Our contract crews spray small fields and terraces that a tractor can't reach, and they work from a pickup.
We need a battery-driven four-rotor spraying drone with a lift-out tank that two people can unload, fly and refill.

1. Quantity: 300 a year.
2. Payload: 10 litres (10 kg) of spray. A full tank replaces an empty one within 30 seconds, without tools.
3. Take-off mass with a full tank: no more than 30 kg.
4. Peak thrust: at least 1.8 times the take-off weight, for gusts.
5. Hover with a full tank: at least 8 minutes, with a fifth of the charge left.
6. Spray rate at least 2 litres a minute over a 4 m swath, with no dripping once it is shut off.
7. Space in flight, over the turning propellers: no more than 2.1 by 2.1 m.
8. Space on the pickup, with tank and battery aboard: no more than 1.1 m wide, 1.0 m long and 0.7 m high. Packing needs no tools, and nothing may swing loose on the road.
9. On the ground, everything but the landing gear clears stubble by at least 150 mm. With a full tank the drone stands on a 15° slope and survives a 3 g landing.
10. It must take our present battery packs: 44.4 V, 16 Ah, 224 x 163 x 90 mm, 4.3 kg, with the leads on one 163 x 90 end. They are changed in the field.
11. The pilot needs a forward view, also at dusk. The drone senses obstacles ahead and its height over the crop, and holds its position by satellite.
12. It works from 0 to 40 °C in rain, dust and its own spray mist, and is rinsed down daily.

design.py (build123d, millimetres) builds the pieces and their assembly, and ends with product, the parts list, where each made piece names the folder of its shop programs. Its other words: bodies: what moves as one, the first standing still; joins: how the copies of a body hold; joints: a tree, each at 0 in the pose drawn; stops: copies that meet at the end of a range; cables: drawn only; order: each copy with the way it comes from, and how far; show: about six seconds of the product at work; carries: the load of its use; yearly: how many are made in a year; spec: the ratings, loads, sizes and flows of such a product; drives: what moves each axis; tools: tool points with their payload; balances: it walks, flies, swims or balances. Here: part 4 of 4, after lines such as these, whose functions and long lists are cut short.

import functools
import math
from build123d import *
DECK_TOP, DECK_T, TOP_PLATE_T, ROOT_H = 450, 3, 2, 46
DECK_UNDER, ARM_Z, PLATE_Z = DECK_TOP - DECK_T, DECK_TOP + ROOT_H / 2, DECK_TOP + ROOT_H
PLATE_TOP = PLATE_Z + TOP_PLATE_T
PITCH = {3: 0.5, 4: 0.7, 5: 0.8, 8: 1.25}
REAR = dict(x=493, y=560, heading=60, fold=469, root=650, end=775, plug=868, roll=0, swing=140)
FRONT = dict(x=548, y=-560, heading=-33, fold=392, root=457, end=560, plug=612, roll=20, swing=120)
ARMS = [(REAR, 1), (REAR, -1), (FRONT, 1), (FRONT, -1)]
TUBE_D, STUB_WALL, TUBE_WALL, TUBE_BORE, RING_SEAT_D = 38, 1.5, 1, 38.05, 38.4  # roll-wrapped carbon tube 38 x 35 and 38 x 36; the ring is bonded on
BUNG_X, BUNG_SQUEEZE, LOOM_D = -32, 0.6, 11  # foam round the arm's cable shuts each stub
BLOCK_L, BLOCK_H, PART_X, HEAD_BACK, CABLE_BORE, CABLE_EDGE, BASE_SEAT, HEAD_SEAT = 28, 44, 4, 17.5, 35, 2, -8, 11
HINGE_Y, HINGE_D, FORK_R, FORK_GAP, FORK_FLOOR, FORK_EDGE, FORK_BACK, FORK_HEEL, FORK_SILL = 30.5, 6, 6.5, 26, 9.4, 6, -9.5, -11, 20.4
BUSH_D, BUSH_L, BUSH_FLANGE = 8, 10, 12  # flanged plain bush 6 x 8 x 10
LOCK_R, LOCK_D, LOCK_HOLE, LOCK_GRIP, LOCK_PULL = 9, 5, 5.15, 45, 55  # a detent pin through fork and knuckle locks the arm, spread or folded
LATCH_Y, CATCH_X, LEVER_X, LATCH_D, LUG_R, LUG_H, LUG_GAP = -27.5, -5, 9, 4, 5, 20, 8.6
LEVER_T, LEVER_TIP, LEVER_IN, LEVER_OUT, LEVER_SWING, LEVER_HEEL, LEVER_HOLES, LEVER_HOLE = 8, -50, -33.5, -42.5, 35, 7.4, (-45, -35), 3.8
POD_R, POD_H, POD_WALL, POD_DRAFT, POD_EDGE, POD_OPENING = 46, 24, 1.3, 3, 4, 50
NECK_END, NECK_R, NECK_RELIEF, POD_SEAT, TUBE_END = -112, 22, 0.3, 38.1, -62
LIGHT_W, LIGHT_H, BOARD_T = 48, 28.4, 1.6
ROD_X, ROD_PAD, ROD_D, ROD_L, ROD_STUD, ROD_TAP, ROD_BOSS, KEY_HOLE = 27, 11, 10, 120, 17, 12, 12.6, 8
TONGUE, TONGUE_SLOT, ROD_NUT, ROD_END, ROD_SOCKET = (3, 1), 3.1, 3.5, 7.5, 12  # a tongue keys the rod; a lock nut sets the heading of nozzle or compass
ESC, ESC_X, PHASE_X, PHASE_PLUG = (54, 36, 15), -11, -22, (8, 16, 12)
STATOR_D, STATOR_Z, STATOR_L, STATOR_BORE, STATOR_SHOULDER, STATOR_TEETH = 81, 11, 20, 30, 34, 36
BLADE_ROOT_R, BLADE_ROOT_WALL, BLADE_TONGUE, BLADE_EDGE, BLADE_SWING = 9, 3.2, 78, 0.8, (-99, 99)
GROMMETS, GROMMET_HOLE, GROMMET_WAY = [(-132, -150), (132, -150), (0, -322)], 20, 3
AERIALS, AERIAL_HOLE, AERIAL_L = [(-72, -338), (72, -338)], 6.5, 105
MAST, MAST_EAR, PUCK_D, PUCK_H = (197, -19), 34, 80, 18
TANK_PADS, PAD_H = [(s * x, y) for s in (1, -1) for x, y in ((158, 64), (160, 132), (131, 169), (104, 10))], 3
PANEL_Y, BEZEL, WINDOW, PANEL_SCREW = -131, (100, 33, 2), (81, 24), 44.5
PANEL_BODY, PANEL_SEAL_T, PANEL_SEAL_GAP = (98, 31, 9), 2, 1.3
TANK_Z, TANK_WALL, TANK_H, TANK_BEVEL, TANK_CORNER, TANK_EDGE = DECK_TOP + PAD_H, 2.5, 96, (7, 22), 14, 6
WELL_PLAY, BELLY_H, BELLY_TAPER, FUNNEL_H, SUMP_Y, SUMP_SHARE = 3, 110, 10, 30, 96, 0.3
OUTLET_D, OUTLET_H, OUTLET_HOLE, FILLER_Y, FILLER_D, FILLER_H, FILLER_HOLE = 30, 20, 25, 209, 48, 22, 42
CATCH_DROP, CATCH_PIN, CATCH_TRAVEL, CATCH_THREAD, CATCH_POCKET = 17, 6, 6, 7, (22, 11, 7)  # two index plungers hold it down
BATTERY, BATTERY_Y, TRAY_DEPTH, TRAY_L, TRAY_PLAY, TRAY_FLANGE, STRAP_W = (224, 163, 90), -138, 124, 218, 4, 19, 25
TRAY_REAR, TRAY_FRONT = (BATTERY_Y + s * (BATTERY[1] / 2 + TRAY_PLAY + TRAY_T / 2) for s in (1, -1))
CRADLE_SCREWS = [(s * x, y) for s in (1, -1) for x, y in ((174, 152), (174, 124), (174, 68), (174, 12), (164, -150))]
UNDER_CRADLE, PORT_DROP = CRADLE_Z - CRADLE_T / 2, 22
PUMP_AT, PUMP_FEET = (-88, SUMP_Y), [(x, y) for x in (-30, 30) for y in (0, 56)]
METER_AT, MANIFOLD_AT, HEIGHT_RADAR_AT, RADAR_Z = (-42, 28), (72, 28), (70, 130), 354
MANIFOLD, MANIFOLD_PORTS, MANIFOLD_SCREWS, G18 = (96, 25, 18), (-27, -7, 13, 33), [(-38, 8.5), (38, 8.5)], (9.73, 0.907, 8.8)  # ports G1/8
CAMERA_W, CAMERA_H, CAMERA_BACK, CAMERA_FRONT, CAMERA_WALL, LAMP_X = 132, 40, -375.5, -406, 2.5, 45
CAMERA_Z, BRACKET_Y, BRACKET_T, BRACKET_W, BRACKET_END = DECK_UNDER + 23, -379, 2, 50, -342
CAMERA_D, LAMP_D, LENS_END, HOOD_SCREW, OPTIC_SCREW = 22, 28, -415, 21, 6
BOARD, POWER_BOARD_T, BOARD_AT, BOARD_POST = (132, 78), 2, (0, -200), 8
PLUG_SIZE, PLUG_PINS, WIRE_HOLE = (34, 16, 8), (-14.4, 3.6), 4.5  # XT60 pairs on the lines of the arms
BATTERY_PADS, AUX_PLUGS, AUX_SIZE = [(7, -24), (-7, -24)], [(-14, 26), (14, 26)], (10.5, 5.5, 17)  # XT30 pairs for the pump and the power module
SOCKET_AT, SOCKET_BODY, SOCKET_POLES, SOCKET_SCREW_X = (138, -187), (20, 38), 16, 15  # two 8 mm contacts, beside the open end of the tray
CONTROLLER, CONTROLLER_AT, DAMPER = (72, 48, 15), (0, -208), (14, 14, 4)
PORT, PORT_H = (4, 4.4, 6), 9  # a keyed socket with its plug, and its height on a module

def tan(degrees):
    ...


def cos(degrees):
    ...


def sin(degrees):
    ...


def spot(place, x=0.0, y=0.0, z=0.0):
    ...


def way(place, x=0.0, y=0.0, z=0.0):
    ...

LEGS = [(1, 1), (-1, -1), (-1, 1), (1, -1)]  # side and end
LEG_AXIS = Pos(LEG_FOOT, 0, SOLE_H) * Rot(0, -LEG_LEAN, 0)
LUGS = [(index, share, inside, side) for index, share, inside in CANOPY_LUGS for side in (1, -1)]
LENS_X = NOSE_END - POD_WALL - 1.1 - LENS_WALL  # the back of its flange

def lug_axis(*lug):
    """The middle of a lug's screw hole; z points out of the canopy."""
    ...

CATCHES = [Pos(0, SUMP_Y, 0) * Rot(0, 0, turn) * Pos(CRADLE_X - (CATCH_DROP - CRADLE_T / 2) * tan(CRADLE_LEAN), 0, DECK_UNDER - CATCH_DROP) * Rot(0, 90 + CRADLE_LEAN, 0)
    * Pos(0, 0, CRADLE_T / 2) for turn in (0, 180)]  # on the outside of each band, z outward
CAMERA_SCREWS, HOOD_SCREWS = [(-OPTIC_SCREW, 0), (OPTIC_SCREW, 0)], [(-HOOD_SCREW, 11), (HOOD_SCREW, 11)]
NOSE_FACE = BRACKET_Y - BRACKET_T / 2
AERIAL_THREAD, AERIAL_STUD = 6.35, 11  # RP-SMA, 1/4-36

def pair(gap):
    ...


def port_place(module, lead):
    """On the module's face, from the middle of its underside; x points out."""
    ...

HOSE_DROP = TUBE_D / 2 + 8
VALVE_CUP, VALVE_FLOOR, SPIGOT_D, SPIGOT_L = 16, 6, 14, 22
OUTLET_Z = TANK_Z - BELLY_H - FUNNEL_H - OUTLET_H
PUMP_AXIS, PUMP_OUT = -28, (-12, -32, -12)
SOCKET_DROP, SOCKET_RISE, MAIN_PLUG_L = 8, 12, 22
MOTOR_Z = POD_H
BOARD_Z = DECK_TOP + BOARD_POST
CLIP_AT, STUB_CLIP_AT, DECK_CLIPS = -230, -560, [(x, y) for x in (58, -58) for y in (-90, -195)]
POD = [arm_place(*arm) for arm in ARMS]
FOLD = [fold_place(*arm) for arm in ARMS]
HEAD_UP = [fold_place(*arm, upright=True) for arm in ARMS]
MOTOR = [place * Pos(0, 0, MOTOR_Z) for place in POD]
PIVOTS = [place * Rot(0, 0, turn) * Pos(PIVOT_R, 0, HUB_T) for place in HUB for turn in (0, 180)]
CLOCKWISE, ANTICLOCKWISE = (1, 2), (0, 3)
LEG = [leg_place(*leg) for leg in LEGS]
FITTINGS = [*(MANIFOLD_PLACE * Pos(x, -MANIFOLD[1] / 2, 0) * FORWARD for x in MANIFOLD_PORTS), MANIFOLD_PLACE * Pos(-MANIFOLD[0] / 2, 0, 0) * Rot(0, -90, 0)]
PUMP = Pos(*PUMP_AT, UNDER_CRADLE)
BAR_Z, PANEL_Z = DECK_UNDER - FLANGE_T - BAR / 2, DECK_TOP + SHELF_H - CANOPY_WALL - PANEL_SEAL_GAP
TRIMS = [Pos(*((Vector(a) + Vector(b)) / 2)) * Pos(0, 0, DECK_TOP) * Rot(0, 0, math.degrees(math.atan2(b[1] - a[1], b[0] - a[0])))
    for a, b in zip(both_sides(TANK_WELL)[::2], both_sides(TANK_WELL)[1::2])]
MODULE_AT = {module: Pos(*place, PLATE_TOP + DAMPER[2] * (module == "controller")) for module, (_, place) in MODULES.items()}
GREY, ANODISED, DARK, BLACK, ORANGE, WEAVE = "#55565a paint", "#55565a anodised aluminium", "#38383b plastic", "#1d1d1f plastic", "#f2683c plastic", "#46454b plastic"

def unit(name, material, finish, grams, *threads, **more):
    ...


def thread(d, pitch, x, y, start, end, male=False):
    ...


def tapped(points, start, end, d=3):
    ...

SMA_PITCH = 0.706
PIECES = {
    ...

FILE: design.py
    "Aerial socket": unit("RP-SMA bulkhead socket with O-ring, on a coaxial lead", "brass", "brass", 3, thread(AERIAL_THREAD, SMA_PITCH, 0, 0, 0, -AERIAL_STUD, True)),
    "Aerial nut": unit("SMA panel nut 1/4-36", "brass", "brass", 0.4, thread(AERIAL_THREAD, SMA_PITCH, 0, 0, 0, 2)),
    "Aerial": unit("dipole aerial 2.4 GHz, RP-SMA, IP67", "TPE", BLACK, 7, thread(AERIAL_THREAD, SMA_PITCH, 0, 0, 0, 6)),
    "Antenna": unit("GNSS antenna with compass, CAN, 5 V 0.5 W, IP67", "ASA", "#fbfbee plastic", 55, thread(8, PITCH[8], 0, 0, 0, ROD_SOCKET)),
    "Camera": unit("FPV camera 720p, 12 V 1.5 W, IP67", "aluminium", DARK, 24, *tapped(CAMERA_SCREWS, 0, 7)),
    "Lamp": unit("LED spot lamp 12 V 3 W, IP67", "aluminium", "#d9dbd8 plastic", 24, *tapped(CAMERA_SCREWS, 0, 7)),
    "Status panel": unit("status display module, 5 V 0.5 W, IP65", "PC", "#626266 plastic", 28, *tapped(pair(PANEL_SCREW), 0, -7))}
for name, piece in PIECES.items():
    if "folder" in piece:
        piece["folder"] = piece["folder"] or name.lower().replace(" ", "_")


def named(name, count, index=0):
    """The copies of a piece that the index-th arm, leg or pivot has."""
    return [f"{name}-{index * count + n + 1}" for n in range(count)]


def put(names, coming_from=(0, 0, 1), travel=40, **more):
    return {"put": [names] if isinstance(names, str) else names, "from": list(coming_from), "travel": travel, **more}


def group(name, *steps):
    return {"group": name, "steps": list(steps)}


def cable(d, finish, *runs, bend=4):
    """Each run is a body and the corners on it; corners are rounded with a radius of so many diameters."""
    corners = [(body, Vector(corner)) for body, *points in runs for corner in points]
    ways = [(b - a).normalized() for (_, a), (_, b) in zip(corners, corners[1:])]
    through = [(*corners[0], ways[0])]
    for (body, corner), before, after in zip(corners[1:], ways, ways[1:]):
        half = before.get_angle(after) / 2
        reach, crown = bend * d * tan(half), bend * d * (1 / cos(half) - 1)
        middle = [(body, corner + (after - before).normalized() * crown, (before + after).normalized())] if half > 25 else []
        through += [(body, corner - before * reach, before), *middle, (body, corner + after * reach, after)] if reach > 1 else [(body, corner, after)]
    through.append((*corners[-1], ways[-1]))
    return {"d": d, "finish": finish, "through": [[body, [round(v, 2) for v in point], [round(v, 3) for v in to]] for body, point, to in through]}


def lead(d, finish, *corners, **more):
    return cable(d, finish, ("frame", *corners), **more)


BELOW = (0, 0, -1)
ARM_NAMES = ["rear right", "rear left", "front right", "front left"]
BLADES = {2 * k + j: f"{hand} blade-{2 * n + j + 1}" for hand, arms in (("Clockwise", CLOCKWISE), ("Anticlockwise", ANTICLOCKWISE)) for n, k in enumerate(arms)
    for j in (0, 1)}
bodies = {"frame": ["Deck-1"], "tank": ["Tank-1", "Filler neck-1", "Outlet neck-1", "Cap-1", "Cap gasket-1", "Vent valve-1", "Tank valve-1",
    *named("Tank foot", 4)],
          "pump rotor": ["Pump rotor-1"]}
joints, stops, joins, drives, arm_steps, propeller_steps, stow = [], [], [], [], [], [], []

for k, ((arm, side), name, pod, fold) in enumerate(zip(ARMS, ARM_NAMES, POD, FOLD)):
    one = lambda piece: f"{piece}-{k + 1}"
    stub_copy, head, tube_copy = (f"{'Rear' if arm is REAR else 'Front'} {piece}-{k % 2 + 1}" for piece in ("stub", "fold head", "arm tube"))
    clamp_screws, clamp_nuts, cross, bushes = named("Clamp screw", 4, k), named("Clamp nut", 4, k), named("Cross screw", 2, k), named("Fold bush", 2, k)
    outer, inner = named("Bearing outer ring", 2, k), named("Bearing inner ring", 2, k)
    labels = [f"Fold label-{k % 2 + 1}"] if arm is FRONT else []
    out, inward, up, down = way(pod, 1), way(pod, -1), way(HEAD_UP[k](0, 0, 0), z=1), way(HEAD_UP[k](0, 0, 0), z=-1)
    bodies[f"{name} arm"] = [head, tube_copy, *map(one, ("Lever spring", "Lever pin", "Hose clip", "Pod top", "Pod bottom", "Light lens",
        "Light board", "Speed controller", "Drop rod", "Rod screw", "Rod nut",
                                                         "Nozzle", "Motor base", "Stator")), *clamp_screws[2:], *clamp_nuts[2:], cross[1],
                                                         *named("Pod screw", 4, k), *named("Motor bolt", 4, k), *outer, *labels]
    bodies[f"{name} lever"], bodies[f"{name} lock"] = [one("Fold lever")], [one("Lock pin")]
    bodies[f"{name} rotor"] = [*map(one, ("Motor shaft", "Preload washer", "Shaft circlip", "Motor bell", "Magnet ring", "Hub", "Hub plate")), *inner,
        *named("Hub screw", 4, k), *named("Blade bolt", 2, k), *named("Bolt washer", 2, k), *named("Blade nut", 2, k),
                               *named("Blade washer", 4, k), *named("Blade spring", 2, k)]
    folded_blades = {f"{name} blade 1": 90, f"{name} blade 2": -90}
    joints += [
        {"name": f"{name} fold", "type": "hinge", "on": "frame", "moves": f"{name} arm", "at": spot(fold, PART_X, HINGE_Y), "axis": way(fold, z=1),
        "range": [0, arm["swing"]],
         "after": {f"{name} lever": LEVER_SWING, f"{name} lock": LOCK_PULL, **folded_blades}, "holds_by": [one("Lock pin"), head]},
        {"name": f"{name} lock", "type": "slide", "on": "frame", "moves": f"{name} lock", "at": spot(fold, PART_X - LOCK_R, HINGE_Y), "axis": up,
        "range": [0, LOCK_PULL], "comes_out": True},
        {"name": f"{name} lever", "type": "hinge", "on": f"{name} arm", "moves": f"{name} lever", "at": spot(fold, LEVER_X, LATCH_Y), "axis": way(fold, z=1),
        "range": [0, LEVER_SWING],
         "holds_by": [one("Lever spring"), one("Fold lever")]},
        {"name": f"{name} rotor", "type": "hinge", "on": f"{name} arm", "moves": f"{name} rotor", "at": spot(MOTOR[k]),
        "axis": [0, 0, -1 if k in CLOCKWISE else 1]}]
    stops += [{"joint": f"{name} fold", "at": angle, "between": [head, one("Fold base")]} for angle in (0, arm["swing"])]
    stops += [{"joint": f"{name} lock", "at": 0, "between": [one("Lock pin"), one("Fold base")]}]
    stops += [{"joint": f"{name} lever", "at": 0, "between": [one("Fold lever"), one("Catch pin")]},
        {"joint": f"{name} lever", "at": LEVER_SWING, "between": [one("Fold lever"), head]}]
    # 0.0955 N m an ampere: 23 A and 2.2 N m at 2500 rpm hover with a full tank; 59 A and 5.6 N m give 157 N of thrust at 4000 rpm
    drives.append({"joint": f"{name} rotor", "by": [one("Stator"), one("Magnet ring")], "rated": 2.8, "peak": 5.7, "speed": 24000})
    for j in (0, 1):
        blade_name, washers = f"{name} blade {j + 1}", named("Blade washer", 2, 2 * k + j)
        bodies[blade_name] = [BLADES[2 * k + j]]
        joints.append({"name": blade_name, "type": "hinge", "on": f"{name} rotor", "moves": blade_name, "at": spot(PIVOTS[2 * k + j]), "axis": [0, 0, 1],
                       "range": list(BLADE_SWING) if k in CLOCKWISE else [-BLADE_SWING[1], -BLADE_SWING[0]], "holds_by": [washers[0], BLADES[2 * k + j]]})
    joins += [[stub_copy, one("Root clamp"), "clamp"], [stub_copy, one("Root ring"), "glue"], [stub_copy, one("Fold base"), "clamp"],
              [one("Stub bung"), stub_copy, "glue"], *([dowel, one("Root clamp"), "press"] for plate in ("Deck", "Plate") for dowel in named(f"{plate} dowel", 2, k)),
              [tube_copy, head, "clamp"], [tube_copy, one("Pod top"), "clamp"],
        [tube_copy, one("Pod bottom"), "clamp"],
              *([bush, one("Fold base"), "press"] for bush in bushes), [one("Catch pin"), one("Fold base"), "press"], [one("Hose clip"), tube_copy, "glue"],
              [one("Speed controller"), one("Pod bottom"), "glue"], [one("Stator"), one("Motor base"), "glue"], [one("Magnet ring"), one("Motor bell"), "glue"],
              [one("Motor shaft"), one("Motor bell"), "press"], [one("Lever pin"), head, "press"], [one("Root seal"), one("Root clamp"), "glue"],
              *([copy, one("Motor base"), "press"] for copy in outer),
              *([copy, one("Motor shaft"), "press"] for copy in inner),  # a push fit on the ground shaft, between circlip and preload washer
              *([one(piece), "Power board-1", "solder"] for piece in ("Arm plug", "Arm fuse")),
              *([copy, tube_copy, "glue"] for copy in labels)]
    arm_steps += [
        group(f"{name} stub", put(stub_copy), put(one("Stub bung"), out)),
        group(f"{name} bell", put(one("Motor bell")), put(one("Motor shaft"), travel=60), put(one("Magnet ring"), BELOW)),
        group(f"{name} motor", put(one("Motor base")), put([outer[0], inner[0]], BELOW, 15), put([outer[1], inner[1]], travel=15), put(one("Stator")),
        put(one("Preload washer"), travel=10),
              put(f"@{name} bell", travel=60), put(one("Shaft circlip"), BELOW, 10)),
        group(f"{name} light", put(one("Light lens")), put(one("Light board"), inward, 15)),
        group(f"{name} pod", put(one("Pod bottom")), put(one("Drop rod"), BELOW, 20), put(one("Rod screw")), put(one("Rod nut"), BELOW, 20),
        put(one("Nozzle"), BELOW, 20),
        put(one("Speed controller")), put(f"@{name} light")),
        group(f"{name} fork", put(one("Fold base")), put(bushes[0], way(fold, z=1), path=[way(fold, z=BUSH_L + 1), way(fold, y=30)]),
        put(bushes[1], way(fold, z=-1), path=[way(fold, z=-BUSH_L - 1), way(fold, y=30)]),
              put(one("Catch pin"), up)),
        group(f"{name} arm", put(f"@{name} fork"), put(head, out), put(one("Fold pin"), up, 60), put(one("Pin clip"), way(HEAD_UP[k](0, 0, 0), y=1), 15),
        put(one("Fold lever"), way(fold, y=-1)),
              put(one("Lever spring"), way(fold, y=-1)), put(one("Lever pin"), up), put(one("Lock pin"), up, LOCK_PULL), put(f"@{name} stub", inward, 70),
              put(tube_copy, out, 70), put(cross, up, 10),
              put(clamp_screws, up, 30), put(clamp_nuts, down, 15), put(f"@{name} pod", BELOW, 60), put(one("Pod top")), put(named("Pod screw", 4, k)),
              put(f"@{name} motor", travel=20),
              put(named("Motor bolt", 4, k), BELOW, 70), put(one("Hose clip"), BELOW, 15),
              *(put(copy, travel=15) for copy in labels)),
        put(f"@{name} arm", out, 140), put(one("Stub screw"), way(pod, y=1), 15), put(named("Root screw", 2, k), travel=20),
        put(one("Root seal"), travel=50)]
    propeller_steps += [  # blades are paired to 0.1 g, and bell and hub are balanced
        put(one("Hub")), put(named("Hub screw", 4, k)), put(named("Blade spring", 2, k)), put(named("Blade washer", 4, k)[::2]),
        put([BLADES[2 * k], BLADES[2 * k + 1]]), put(named("Blade washer", 4, k)[1::2]), put(one("Hub plate")),
        *(put(f"{piece}-{n + 1}", way(PIVOTS[n], 1), 25) for n in (2 * k, 2 * k + 1) for piece in ("Bolt washer", "Blade nut")), put(named("Blade bolt", 2, k))]
    stow.append({joint: angle * (1 if arm is REAR else -1) for joint, angle in folded_blades.items()})

TANK_CATCHES = ["right tank catch", "left tank catch"]
for n, (name, place) in enumerate(zip(TANK_CATCHES, CATCHES), 1):
    bodies[name] = [f"Tank catch pin-{n}"]
    joints.append({"name": name, "type": "slide", "on": "frame", "moves": name, "at": spot(place), "axis": way(place, z=1), "range": [0, CATCH_TRAVEL]})
joints += [{"name": "pump", "type": "hinge", "on": "frame", "moves": "pump rotor", "at": spot(PUMP, 0, 0, PUMP_AXIS), "axis": [0, 1, 0]},
           {"name": "tank", "type": "slide", "on": "frame", "moves": "tank", "at": [0, SUMP_Y, TANK_Z], "axis": [0, 0, 1], "range": [0, 200],
           "comes_out": True, "after": dict.fromkeys(TANK_CATCHES, CATCH_TRAVEL), "holds_by": ["Tank catch pin-1", "Tank-1"]}]
stops.append({"joint": "tank", "at": 0, "between": ["Tank-1", "Tank pad-1"]})
drives.append({"joint": "pump", "by": ["Pump-1", "Pump rotor-1"], "rated": 0.16, "peak": 0.3, "speed": 21000})
joins += [*([pad, "Deck-1", "glue"] for pad in named("Tank pad", len(TANK_PADS))), ["Body seal-1", "Deck-1", "glue"],
    *([copy, "Deck-1", "snap"] for copy in named("Grommet", len(GROMMETS))),
          *([damper, other, "glue"] for damper in named("Damper", 4) for other in ("Top plate-1", "Flight controller-1")),
          *([copy, "Top plate-1", "glue"] for copy in ("Power module-1", "CAN hub-1", "Radio-1")),
          *([copy, "Deck-1", "glue"] for copy in named("Deck clip", 4)), *([f"Hose clip-{n + 4}", f"Rear stub-{n}", "glue"] for n in (1, 2)),
          *([copy, "Power board-1", "solder"] for copy in named("Small plug", 2)),
          *([pad, "Battery tray-1", "glue"] for pad in named("Battery pad", 2)), ["Filler neck-1", "Tank-1", "weld"], ["Outlet neck-1", "Tank-1", "weld"],
          *([foot, "Tank-1", "weld"] for foot in named("Tank foot", 4)), *([trim, "Deck-1", "glue"] for trim in named("Well trim", 4)),
          ["Vent valve-1", "Cap-1", "snap"],
          ["Battery strap-1", "Battery-1", "tie"],  # drawn tight round battery and tray and closed with hook and loop
          ["Battery plug-1", "Battery socket-1", "snap"]]


def gear_steps(name, skid, legs):
    """One skid with its two shoes, legs and sockets."""
    steps = [put(skid)]
    for k in legs:
        along, across, back = way(LEG[k] * LEG_AXIS, z=1), way(LEG[k] * LEG_AXIS, 1), way(LEG[k] * LEG_AXIS, -1)
        steps += [*(put(f"Skid {piece}-{k + 1}", (0, LEGS[k][1], 0)) for piece in ("spacer", "cap")),
            put(f"Shoe-{k + 1}", BELOW), put(f"Skid bolt-{k + 1}"), put(f"Skid nut-{k + 1}", BELOW, 15),
            put(f"Leg-{k + 1}", along, 60), put(named("Shoe bolt", 2, k), across),
                  put(named("Shoe nut", 2, k), back, 10), put(f"Leg socket-{k + 1}", along, 60), put(named("Leg screw", 2, k), back, 15)]
    return [group(name, *steps), put(f"@{name}", BELOW, 30)]


order = [
    put("Deck-1"), put(named("Grommet", len(GROMMETS)), travel=10), put("Body seal-1", travel=10), put(named("Deck clip", 4), BELOW, 10),
    put(named("Tank pad", len(TANK_PADS)), travel=10), *(put(f"Well trim-{n}", way(place, y=1), 15) for n, place in enumerate(TRIMS, 1)),
    put(named("Aerial socket", 2), travel=15), put(named("Aerial nut", 2), BELOW, 15),
    *(group(f"{name} root", put(f"Root clamp-{k + 1}"), put(named("Deck dowel", 2, k), BELOW, 10), put(named("Plate dowel", 2, k), travel=10))
        for k, name in enumerate(ARM_NAMES)),
    *(put(f"@{name} root") for name in ARM_NAMES[2:]), put(named("Root ring", 2, 1)), put(named("Deck screw", 8, 1), BELOW, 20), put(named("Canopy lug", 2, 1)),
    put(named("Lug screw", 4, 1), BELOW, 15),
    *gear_steps("right gear", "Skid-1", (0, 3)), *gear_steps("left gear", "Skid-2", (1, 2)), put(named("Socket screw", 8), travel=15),
    put(named("Socket bolt", 4), travel=20), put(named("Socket nut", 4), BELOW, 12),
    group("bar", put("Cross bar-1"), *(put(f"Bar spacer-{n}", way(LEG[k], y=-LEGS[k][0]), 50) for n, k in ((2, 0), (1, 0), (3, 2), (4, 2)))),
    put("@bar", BELOW), put(named("Bar screw", 4)), put(named("Bar nut", 4), BELOW, 12),
    group("cradle", put("Pump cradle-1"), put("Floor channel-1"), put("Channel screw-1", travel=15), put("Channel nut-1", BELOW, 12),
    *(step for n, place in enumerate(CATCHES, 1) for step in (put([f"Tank catch-{n}", f"Tank catch pin-{n}"], way(place, z=1), 20),
        put(f"Tank catch nut-{n}", way(place, z=-1), 15))),
    put(["Pump-1", "Pump rotor-1"], BELOW), put(named("Pump screw", 4), travel=15),
    put(["Tank coupling-1", "Flow meter-1", "Height radar-1"], BELOW, 60),
          put([*named("Unit screw", 4), *named("Coupling screw", 2)], travel=15),
          group("manifold", put("Manifold-1"), put(named("Hose fitting", 4), (0, -1, 0), 15),
          put("Hose fitting-5", (-1, 0, 0), 15)), put("@manifold", BELOW),
          put(named("Manifold screw", 2)), put(named("Manifold nut", 2), BELOW, 15)),
    put("@cradle", BELOW), put(named("Cradle screw", len(CRADLE_SCREWS)), travel=15), put(named("Cradle nut", len(CRADLE_SCREWS)), BELOW, 12),
    *(put(f"@{name} root") for name in ARM_NAMES[:2]), put(named("Root ring", 2)), put(named("Deck screw", 8), BELOW, 250),
    group("tray", put("Battery tray-1"), put("Forward radar-1", (0, -1, 0), 15), put(named("Radar screw", 2), (0, 1, 0), 15),
    put("Battery pad-1", (0, 1, 0), 15), put("Battery pad-2", (0, -1, 0), 15)),
    put("@tray", BELOW), put(named("Tray screw", 4), travel=15), put(named("Tray nut", 4), BELOW, 200),
    put(named("Brace screw", 2), travel=15), put(named("Brace nut", 2), BELOW, path=[(0, 0, -45), (330, 0, 0)]),
    put(named("Standoff", 4), travel=15), put(named("Standoff screw", 4), BELOW, 12),
    group("board", put("Power board-1"), put([*named("Arm plug", 4), *named("Small plug", 2), *named("Arm fuse", 4)], travel=10)), put("@board"),
    put(named("Board screw", 4), travel=15), put("Battery socket-1"), put(named("Plug screw", 2), BELOW, 15),
    *arm_steps, put(named("Hose clip", 2, 2), BELOW, 15),
    put("Top plate-1"), put(named("Plate screw", 16), travel=15), put(named("Damper", 4), travel=10),
    put(["Flight controller-1", "Power module-1", "CAN hub-1", "Radio-1"], travel=20),
    group("nose", put("Nose bracket-1"), put(["Camera-1", *named("Lamp", 2)], (0, -1, 0), 15),
          put([*named("Camera screw", 2), *named("Lamp screw", 4)], (0, 1, 0), 15), put("Camera housing-1", (0, -1, 0), 50),
          put(named("Housing screw", 2), (0, 1, 0), 15)),
    put("@nose", (0, -1, 0), 50), put(named("Bracket screw", 2), travel=15), put(named("Bracket nut", 2), BELOW, 12),
    group("canopy", put("Canopy-1"), put("Panel seal-1", BELOW), put("Status panel-1", BELOW), put("Bezel-1", travel=10), put(named("Bezel screw", 2), travel=15),
          *(put(f"Canopy {piece}-{n + 1}", way(lug_axis(*LUGS[n]), z=1), 20) for n in (0, 1) for piece in ("lug", "screw"))),
    put("@canopy", travel=120), put(named("Lug screw", 4), BELOW, 15), *(put(f"Canopy screw-{n + 1}", way(lug_axis(*LUGS[n]), z=1), 20) for n in (2, 3)),
    put("Antenna mast-1", travel=20), put("Mast screw-1", BELOW, 15), put("Rod nut-5", travel=20), put("Antenna-1", travel=20),
    put(named("Aerial", 2), BELOW, 15), *propeller_steps,
    put("Battery-1", (1, 0, 0), 330), {"put": ["Battery strap-1"], "in_place": "tied"}, put("Battery plug-1", BELOW, 15),
    group("cap", put("Cap-1"), put("Cap gasket-1", BELOW), put("Vent valve-1", BELOW, 15)),
    group("tank", put("Tank-1"), put("Filler neck-1"), put("Outlet neck-1", BELOW), put(named("Tank foot", 4), BELOW),
    put("Tank valve-1", BELOW, 50), put("@cap")),
    put("@tank", travel=220, aside={f"Tank catch pin-{n}": way(place, z=CATCH_TRAVEL) for n, place in enumerate(CATCHES, 1)})]

# Supply rails and leads
#   Pulling the plug cuts every drive; in flight the pilot disarms by radio.
#   44.4 V, 60 A peak, four times: 80 A fuse, XT60 plug, one sheathed cable (12 AWG pair and three signal cores) through stub, fold and tube, speed controller,
#   which limits the current; three 14 AWG phases go on from its MR60 plug to the stator.
#   44.4 V, 1.4 A, fuse 4 A: XT30 plug, two-core lead, the pump's own driver.
#   44.4 V, 1.6 A, fuse 3 A: XT30 plug, two-core lead, power module.
#   5 V, 3 A, from the power module: flight controller, and through it antenna and status panel.
#   12 V, 4 A, from the power module: CAN hub, and through it both radars, two lamps, flow meter and radio, which feeds the camera.
#   12 V, 0.1 A, from each speed controller: its light board.
#   Signals: throttle and telemetry of each speed controller from its XT60 plug on to the flight controller; pump pulse, flow pulses and radars to the hub;
#   hub, radio, antenna and status panel to the flight controller; video from the camera to the radio, and a coaxial lead from there to each aerial.
# Liquid: tank, strainer, coupling, 12 mm hose, pump, flow meter, manifold, an 8 mm hose to each nozzle.
RED, SHEATH, HOSE = "#b3201a plastic", "black rubber", "#2c2c30 plastic"
MAIN_D, PHASE_D, SUPPLY_D, SIGNAL_D, HOSE_D = 6.5, 3.2, 3.5, 2.5, 8
BOARD_TOP, MODULE_Z, LOFT_Z, PORT_Z, HOSE_Z = BOARD_Z + POWER_BOARD_T, PLATE_TOP + PORT_H, PLATE_Z - 12, UNDER_CRADLE - MANIFOLD[2] / 2, DECK_UNDER + TUBE_D / 2 - HOSE_DROP
CONTROLLER_Z, COIL_R, COIL_PITCH, COIL_QUARTERS = MODULE_Z + DAMPER[2], 12, 100, 9  # the loose turns of the arm's cable pay out 57 as the arm folds
cables = []


def plug(module, lead, out=0.0):
    """A point so far in front of a module's plug."""
    return spot(MODULE_AT[module] * port_place(module, lead), PORT[0] + out)


for k, ((arm, side), name, pod) in enumerate(zip(ARMS, ARM_NAMES, POD)):
    here, body, rear = functools.partial(spot, pod), f"{name} arm", arm is REAR
    joint, esc_top, low = PART_X - arm["fold"], POD_WALL - POD_H + ESC[2], BOARD_TOP + LOOM_D / 2 + 0.2 - ARM_Z
    straight = lambda on, x, z=0: [on, here(x, 0, z), way(pod, 1)]
    rise = 2 * math.pi * COIL_R / COIL_PITCH
    coil = [[body, here(joint + 55 + COIL_PITCH * n / 4, -COIL_R * cos(90 * n), -COIL_R * sin(90 * n)),
        way(pod, *Vector(1, rise * sin(90 * n), -rise * cos(90 * n)).normalized())] for n in range(COIL_QUARTERS + 1)]
    cables.append({"d": LOOM_D, "finish": SHEATH, "through": [
        straight("frame", PLUG_SIZE[0] / 2 - arm["plug"], low), straight("frame", -arm["end"], low), straight("frame", BUNG_X - arm["fold"] - 10),
        straight("frame", joint - 8), straight(body, joint + 8), *coil, straight(body, TUBE_END - 5, 0.5 - COIL_R), straight(body, ESC_X - ESC[0] / 2, 0.5 - COIL_R)]})
    (x, y, _), tail = plug("controller", f"arm{k}", 13), here(8 - arm["plug"], 0, BOARD_TOP + PLUG_SIZE[2] - ARM_Z)
    cables.append(lead(SIGNAL_D, SHEATH, plug("controller", f"arm{k}"), (x, y, CONTROLLER_Z), (x, y, LOFT_Z + 3), (*tail[:2], LOFT_Z - 6), tail, bend=3))
    for y, finish in ((-3.4, RED), (0, SHEATH), (3.4, "#d8b422 plastic")):
        cables.append(cable(PHASE_D, finish, (body, here(PHASE_X, y, esc_top + PHASE_PLUG[2]), here(PHASE_X, y, MOTOR_Z + STATOR_Z + 4), here(-26.4, y, MOTOR_Z + STATOR_Z + 12))))
    cables.append(cable(SIGNAL_D, SHEATH, (body, here(ESC_X + ESC[0] / 2, 10, esc_top - 3), here(23, 10, esc_top - 3), here(35, 0, -4),
        here(LENS_X - BOARD_T, 0, -4))))
    port, inlet = MANIFOLD_AT[0] + MANIFOLD_PORTS[(3, 0, 2, 1)[k]], -POD_H - ROD_L - ROD_END - 23
    feed = [[(port, -45, PORT_Z), (172, -45, 330)], [(port, -42, PORT_Z), (-172, -42, 235)], [(port, -40, PORT_Z), (58, -36, HOSE_Z)],
        [(port, -40, PORT_Z), (-58, -36, 370), (-58, -36, HOSE_Z)]][k]
    feed += [(side * 172, -10, 410), here(-605, 0, -HOSE_DROP), here(STUB_CLIP_AT, 0, -HOSE_DROP),
        here(joint - 70, 0, -HOSE_DROP)] if rear else [(side * 58, -290, HOSE_Z), here(joint - 75, -14 * side, -38)]
    cables.append(cable(HOSE_D, HOSE, ("frame", (port, 5, PORT_Z), *feed, here(joint - 32, 0, -85)),
                        (body, here(joint + 32, 0, -85), here(joint + 80, 0, -HOSE_DROP), here(CLIP_AT, 0, -HOSE_DROP), here(CLIP_AT + 70, 0, -HOSE_DROP),
                        here(-60, 0, inlet), here(ROD_X - 15, 0, inlet))))

for (x, y), finish in zip(BATTERY_PADS, (RED, SHEATH)):  # the battery's leads leave its end, and slide out with it
    pole = (SOCKET_AT[0], SOCKET_AT[1] - math.copysign(SOCKET_POLES / 2, x))
    cables += [lead(MAIN_D, finish, (BATTERY[0] / 2, pole[1], 385), (*pole, 385), (*pole, DECK_TOP - SOCKET_DROP - MAIN_PLUG_L), bend=3.6),
               lead(MAIN_D, finish, (*pole, DECK_TOP + SOCKET_RISE), (*pole, 487), (x, BOARD_AT[1] + y, 487), (x, BOARD_AT[1] + y, BOARD_TOP), bend=3.6)]

(LEFT_X, SIDE_Y), (RIGHT_X, _), (_, NOSE_Y) = GROMMETS
WAY, NOSE_WAY = GROMMET_WAY, GROMMET_WAY * math.sqrt(2)
PUMP_PLUG, MODULE_PLUG = ([(BOARD_AT[0] + x, BOARD_AT[1] + y, BOARD_TOP + AUX_SIZE[2] + z) for z in (0, 15)] for x, y in AUX_PLUGS)
under_pump = lambda x, y: [(x, PUMP_AT[1] + y, UNDER_CRADLE + PUMP_AXIS), (PUMP_AT[0] - 24, PUMP_AT[1] + y, UNDER_CRADLE + PUMP_AXIS)]
aft = lambda dx, dy, top, level: [(LEFT_X + dx, SIDE_Y + dy, top), (LEFT_X + dx, SIDE_Y + dy, 431 + dy), (LEFT_X + dx, -15 + dy, 431 + dy),
    (LEFT_X + dx, -15 + dy, level)]
down_from = lambda module, name, out: [plug(module, name), plug(module, name, out), (*plug(module, name, out)[:2], LOFT_Z)]
to_nose = lambda x, y, level, dx, dy: [(x, y, MODULE_Z), (x, y, level), (dx, NOSE_Y + dy, level), (dx, NOSE_Y + dy, 430)]
forward = lambda name, n, dx, dy: [plug("hub", name), plug("hub", name, 6 + 5 * n), *to_nose(-67, plug("hub", name, 6 + 5 * n)[1], LOFT_Z + 4 - 3 * (n % 2), dx, dy)]
cables += [
    lead(SUPPLY_D, SHEATH, *PUMP_PLUG, *aft(-WAY, WAY, PUMP_PLUG[1][2], UNDER_CRADLE + PUMP_AXIS), *under_pump(LEFT_X - WAY, 78)),
    lead(SIGNAL_D, SHEATH, *down_from("hub", "pump", 13), *aft(WAY, WAY, LOFT_Z, UNDER_CRADLE + PUMP_AXIS), *under_pump(LEFT_X + WAY, 68)),
    lead(SIGNAL_D, SHEATH, *down_from("hub", "meter", 13), *aft(WAY, -WAY, LOFT_Z, 230), (METER_AT[0], -18, 230), (METER_AT[0], METER_AT[1] - 14, 230)),
    lead(SIGNAL_D, SHEATH, *down_from("hub", "height", 13), *aft(-WAY, -WAY, LOFT_Z, 214), (22, 60, 214), (22, HEIGHT_RADAR_AT[1], 243),
    (HEIGHT_RADAR_AT[0] - 30, HEIGHT_RADAR_AT[1], 243)),
    lead(SIGNAL_D, SHEATH, *forward("radar", 1, 0, NOSE_WAY)[:-1], (0, NOSE_Y + NOSE_WAY, 420), (-68, -280, 400), (-68, TRAY_FRONT - 12, RADAR_Z),
    (-48, TRAY_FRONT - 12, RADAR_Z)),
    lead(SIGNAL_D, SHEATH, plug("radio", "camera"), *to_nose(*plug("radio", "camera", 17)[:2], LOFT_Z - 3, 0, -NOSE_WAY), (0, NOSE_FACE - 6, 430),
    (0, NOSE_FACE - 6, CAMERA_Z - CAMERA_D / 2)),
    *(lead(SIGNAL_D, SHEATH, *forward(name, n, NOSE_WAY * s, 0), (19 * s, NOSE_FACE - 6, 430), (19 * s, NOSE_FACE - 6, CAMERA_Z),
    ((LAMP_X - LAMP_D / 2) * s, NOSE_FACE - 6, CAMERA_Z)) for name, n, s in (("right", 2, 1), ("left", 3, -1))),
    *(lead(SIGNAL_D, SHEATH, plug("radio", name), (x, plug("radio", name)[1], MODULE_Z), (x, y, MODULE_Z - 3), (x, y, DECK_TOP + 9))
    for name, (x, y) in zip(("left", "right"), AERIALS)),
    lead(SUPPLY_D, SHEATH, *MODULE_PLUG, (44, plug("power", "supply")[1], MODULE_PLUG[1][2]), plug("power", "supply", 10), plug("power", "supply")),
    lead(SUPPLY_D, SHEATH, plug("power", "hub"), plug("hub", "power")),
    *(lead(SIGNAL_D, SHEATH, plug(module, "controller"), plug("controller", module, 10), plug("controller", module), bend=3.6) for module in ("power", "hub")),
    lead(SIGNAL_D, SHEATH, plug("controller", "radio"), plug("controller", "radio", 8), plug("radio", "controller", 8), plug("radio", "controller")),
    lead(SIGNAL_D, SHEATH, plug("hub", "radio"), (plug("hub", "radio")[0], *plug("radio", "hub")[1:]), plug("radio", "hub")),
    lead(SIGNAL_D, SHEATH, *down_from("controller", "panel", 13), (-30, -160, PANEL_Z - 4), (-30, PANEL_Y - PANEL_BODY[1] / 2, PANEL_Z - 4)),
    lead(SIGNAL_D, SHEATH, *down_from("controller", "antenna", 27)[:2], (67, -210, LOFT_Z - 8), (RIGHT_X + WAY, SIDE_Y + WAY, LOFT_Z - 8),
    (RIGHT_X + WAY, SIDE_Y + WAY, 428), (168, SIDE_Y + WAY, 428), (168, MAST[1] - 20, 428), (MAST[0], MAST[1] - 20, 428),
    (MAST[0], MAST[1] - 20, DECK_TOP + ROD_L + ROD_END)),
    lead(12, HOSE, (-18, SUMP_Y, UNDER_CRADLE - PORT_DROP), spot(PUMP, 27, 0, -PORT_DROP)),
    lead(HOSE_D, HOSE, spot(PUMP * Pos(PUMP_OUT), y=10), spot(PUMP * Pos(PUMP_OUT), y=-2),
         (PUMP_AT[0] + PUMP_OUT[0], METER_AT[1], PORT_Z), (METER_AT[0] - 18, METER_AT[1], PORT_Z), bend=3.6),
    lead(HOSE_D, HOSE, (METER_AT[0] + 18, METER_AT[1], PORT_Z), spot(FITTINGS[4], z=4))]

product = {
    "name": "Spraying quadcopter, 10 litres", "yearly": 300, "pieces": PIECES, "bodies": bodies, "joins": joins, "joints": joints, "stops": stops,
    "drives": drives, "order": order, "cables": cables,
    "balances": True, "tools": [{"on": "Tank-1", "at": [0, 110, TANK_Z], "payload_kg": 10}], "carries": [{"on": ["Tank-1"], "newtons": 100}],
    "show": [{"light": True, "seconds": 0.2}, {"move": {"pump": 2160, **{f"{name} rotor": 2160 for name in ARM_NAMES}}, "seconds": 2.2, "steady": True},
             {"move": {**dict.fromkeys(TANK_CATCHES, CATCH_TRAVEL), **{f"{name} lock": LOCK_PULL for name in ARM_NAMES}}, "seconds": 0.4},
             {"move": {"tank": 120, **{f"{name} lever": LEVER_SWING for name in ARM_NAMES}, **stow[0], **stow[1], **stow[2], **stow[3]}, "seconds": 0.9},
             {"move": {"tank": 0, **{f"{name} fold": FRONT["swing"] for name in ARM_NAMES[2:]}}, "seconds": 1.1},
             {"move": {f"{name} fold": REAR["swing"] for name in ARM_NAMES[:2]}, "seconds": 1.1},
             {"move": {**dict.fromkeys(TANK_CATCHES, 0), **{f"{name} lock": 0 for name in ARM_NAMES}}, "seconds": 0.4}],
    "spec": {"grams": 14500, "volts": 44.4, "watts": 3250,
             "loads": [{"on": "Hub-1", "newtons": 150, "way": [0, 0, 1]}],  # a rotor's peak thrust
             "flows": [{"of": "water", "bar": 0.03, "in": [0, FILLER_Y, TANK_Z + TANK_H + 10], "out": [0, SUMP_Y, OUTLET_Z - VALVE_FLOOR - SPIGOT_L + 2],
             "bore": 4},
                       {"of": "water", "bar": 3.5, "in": spot(FITTINGS[4], z=1), "out": spot(FITTINGS[3], z=1), "bore": 5}]}}
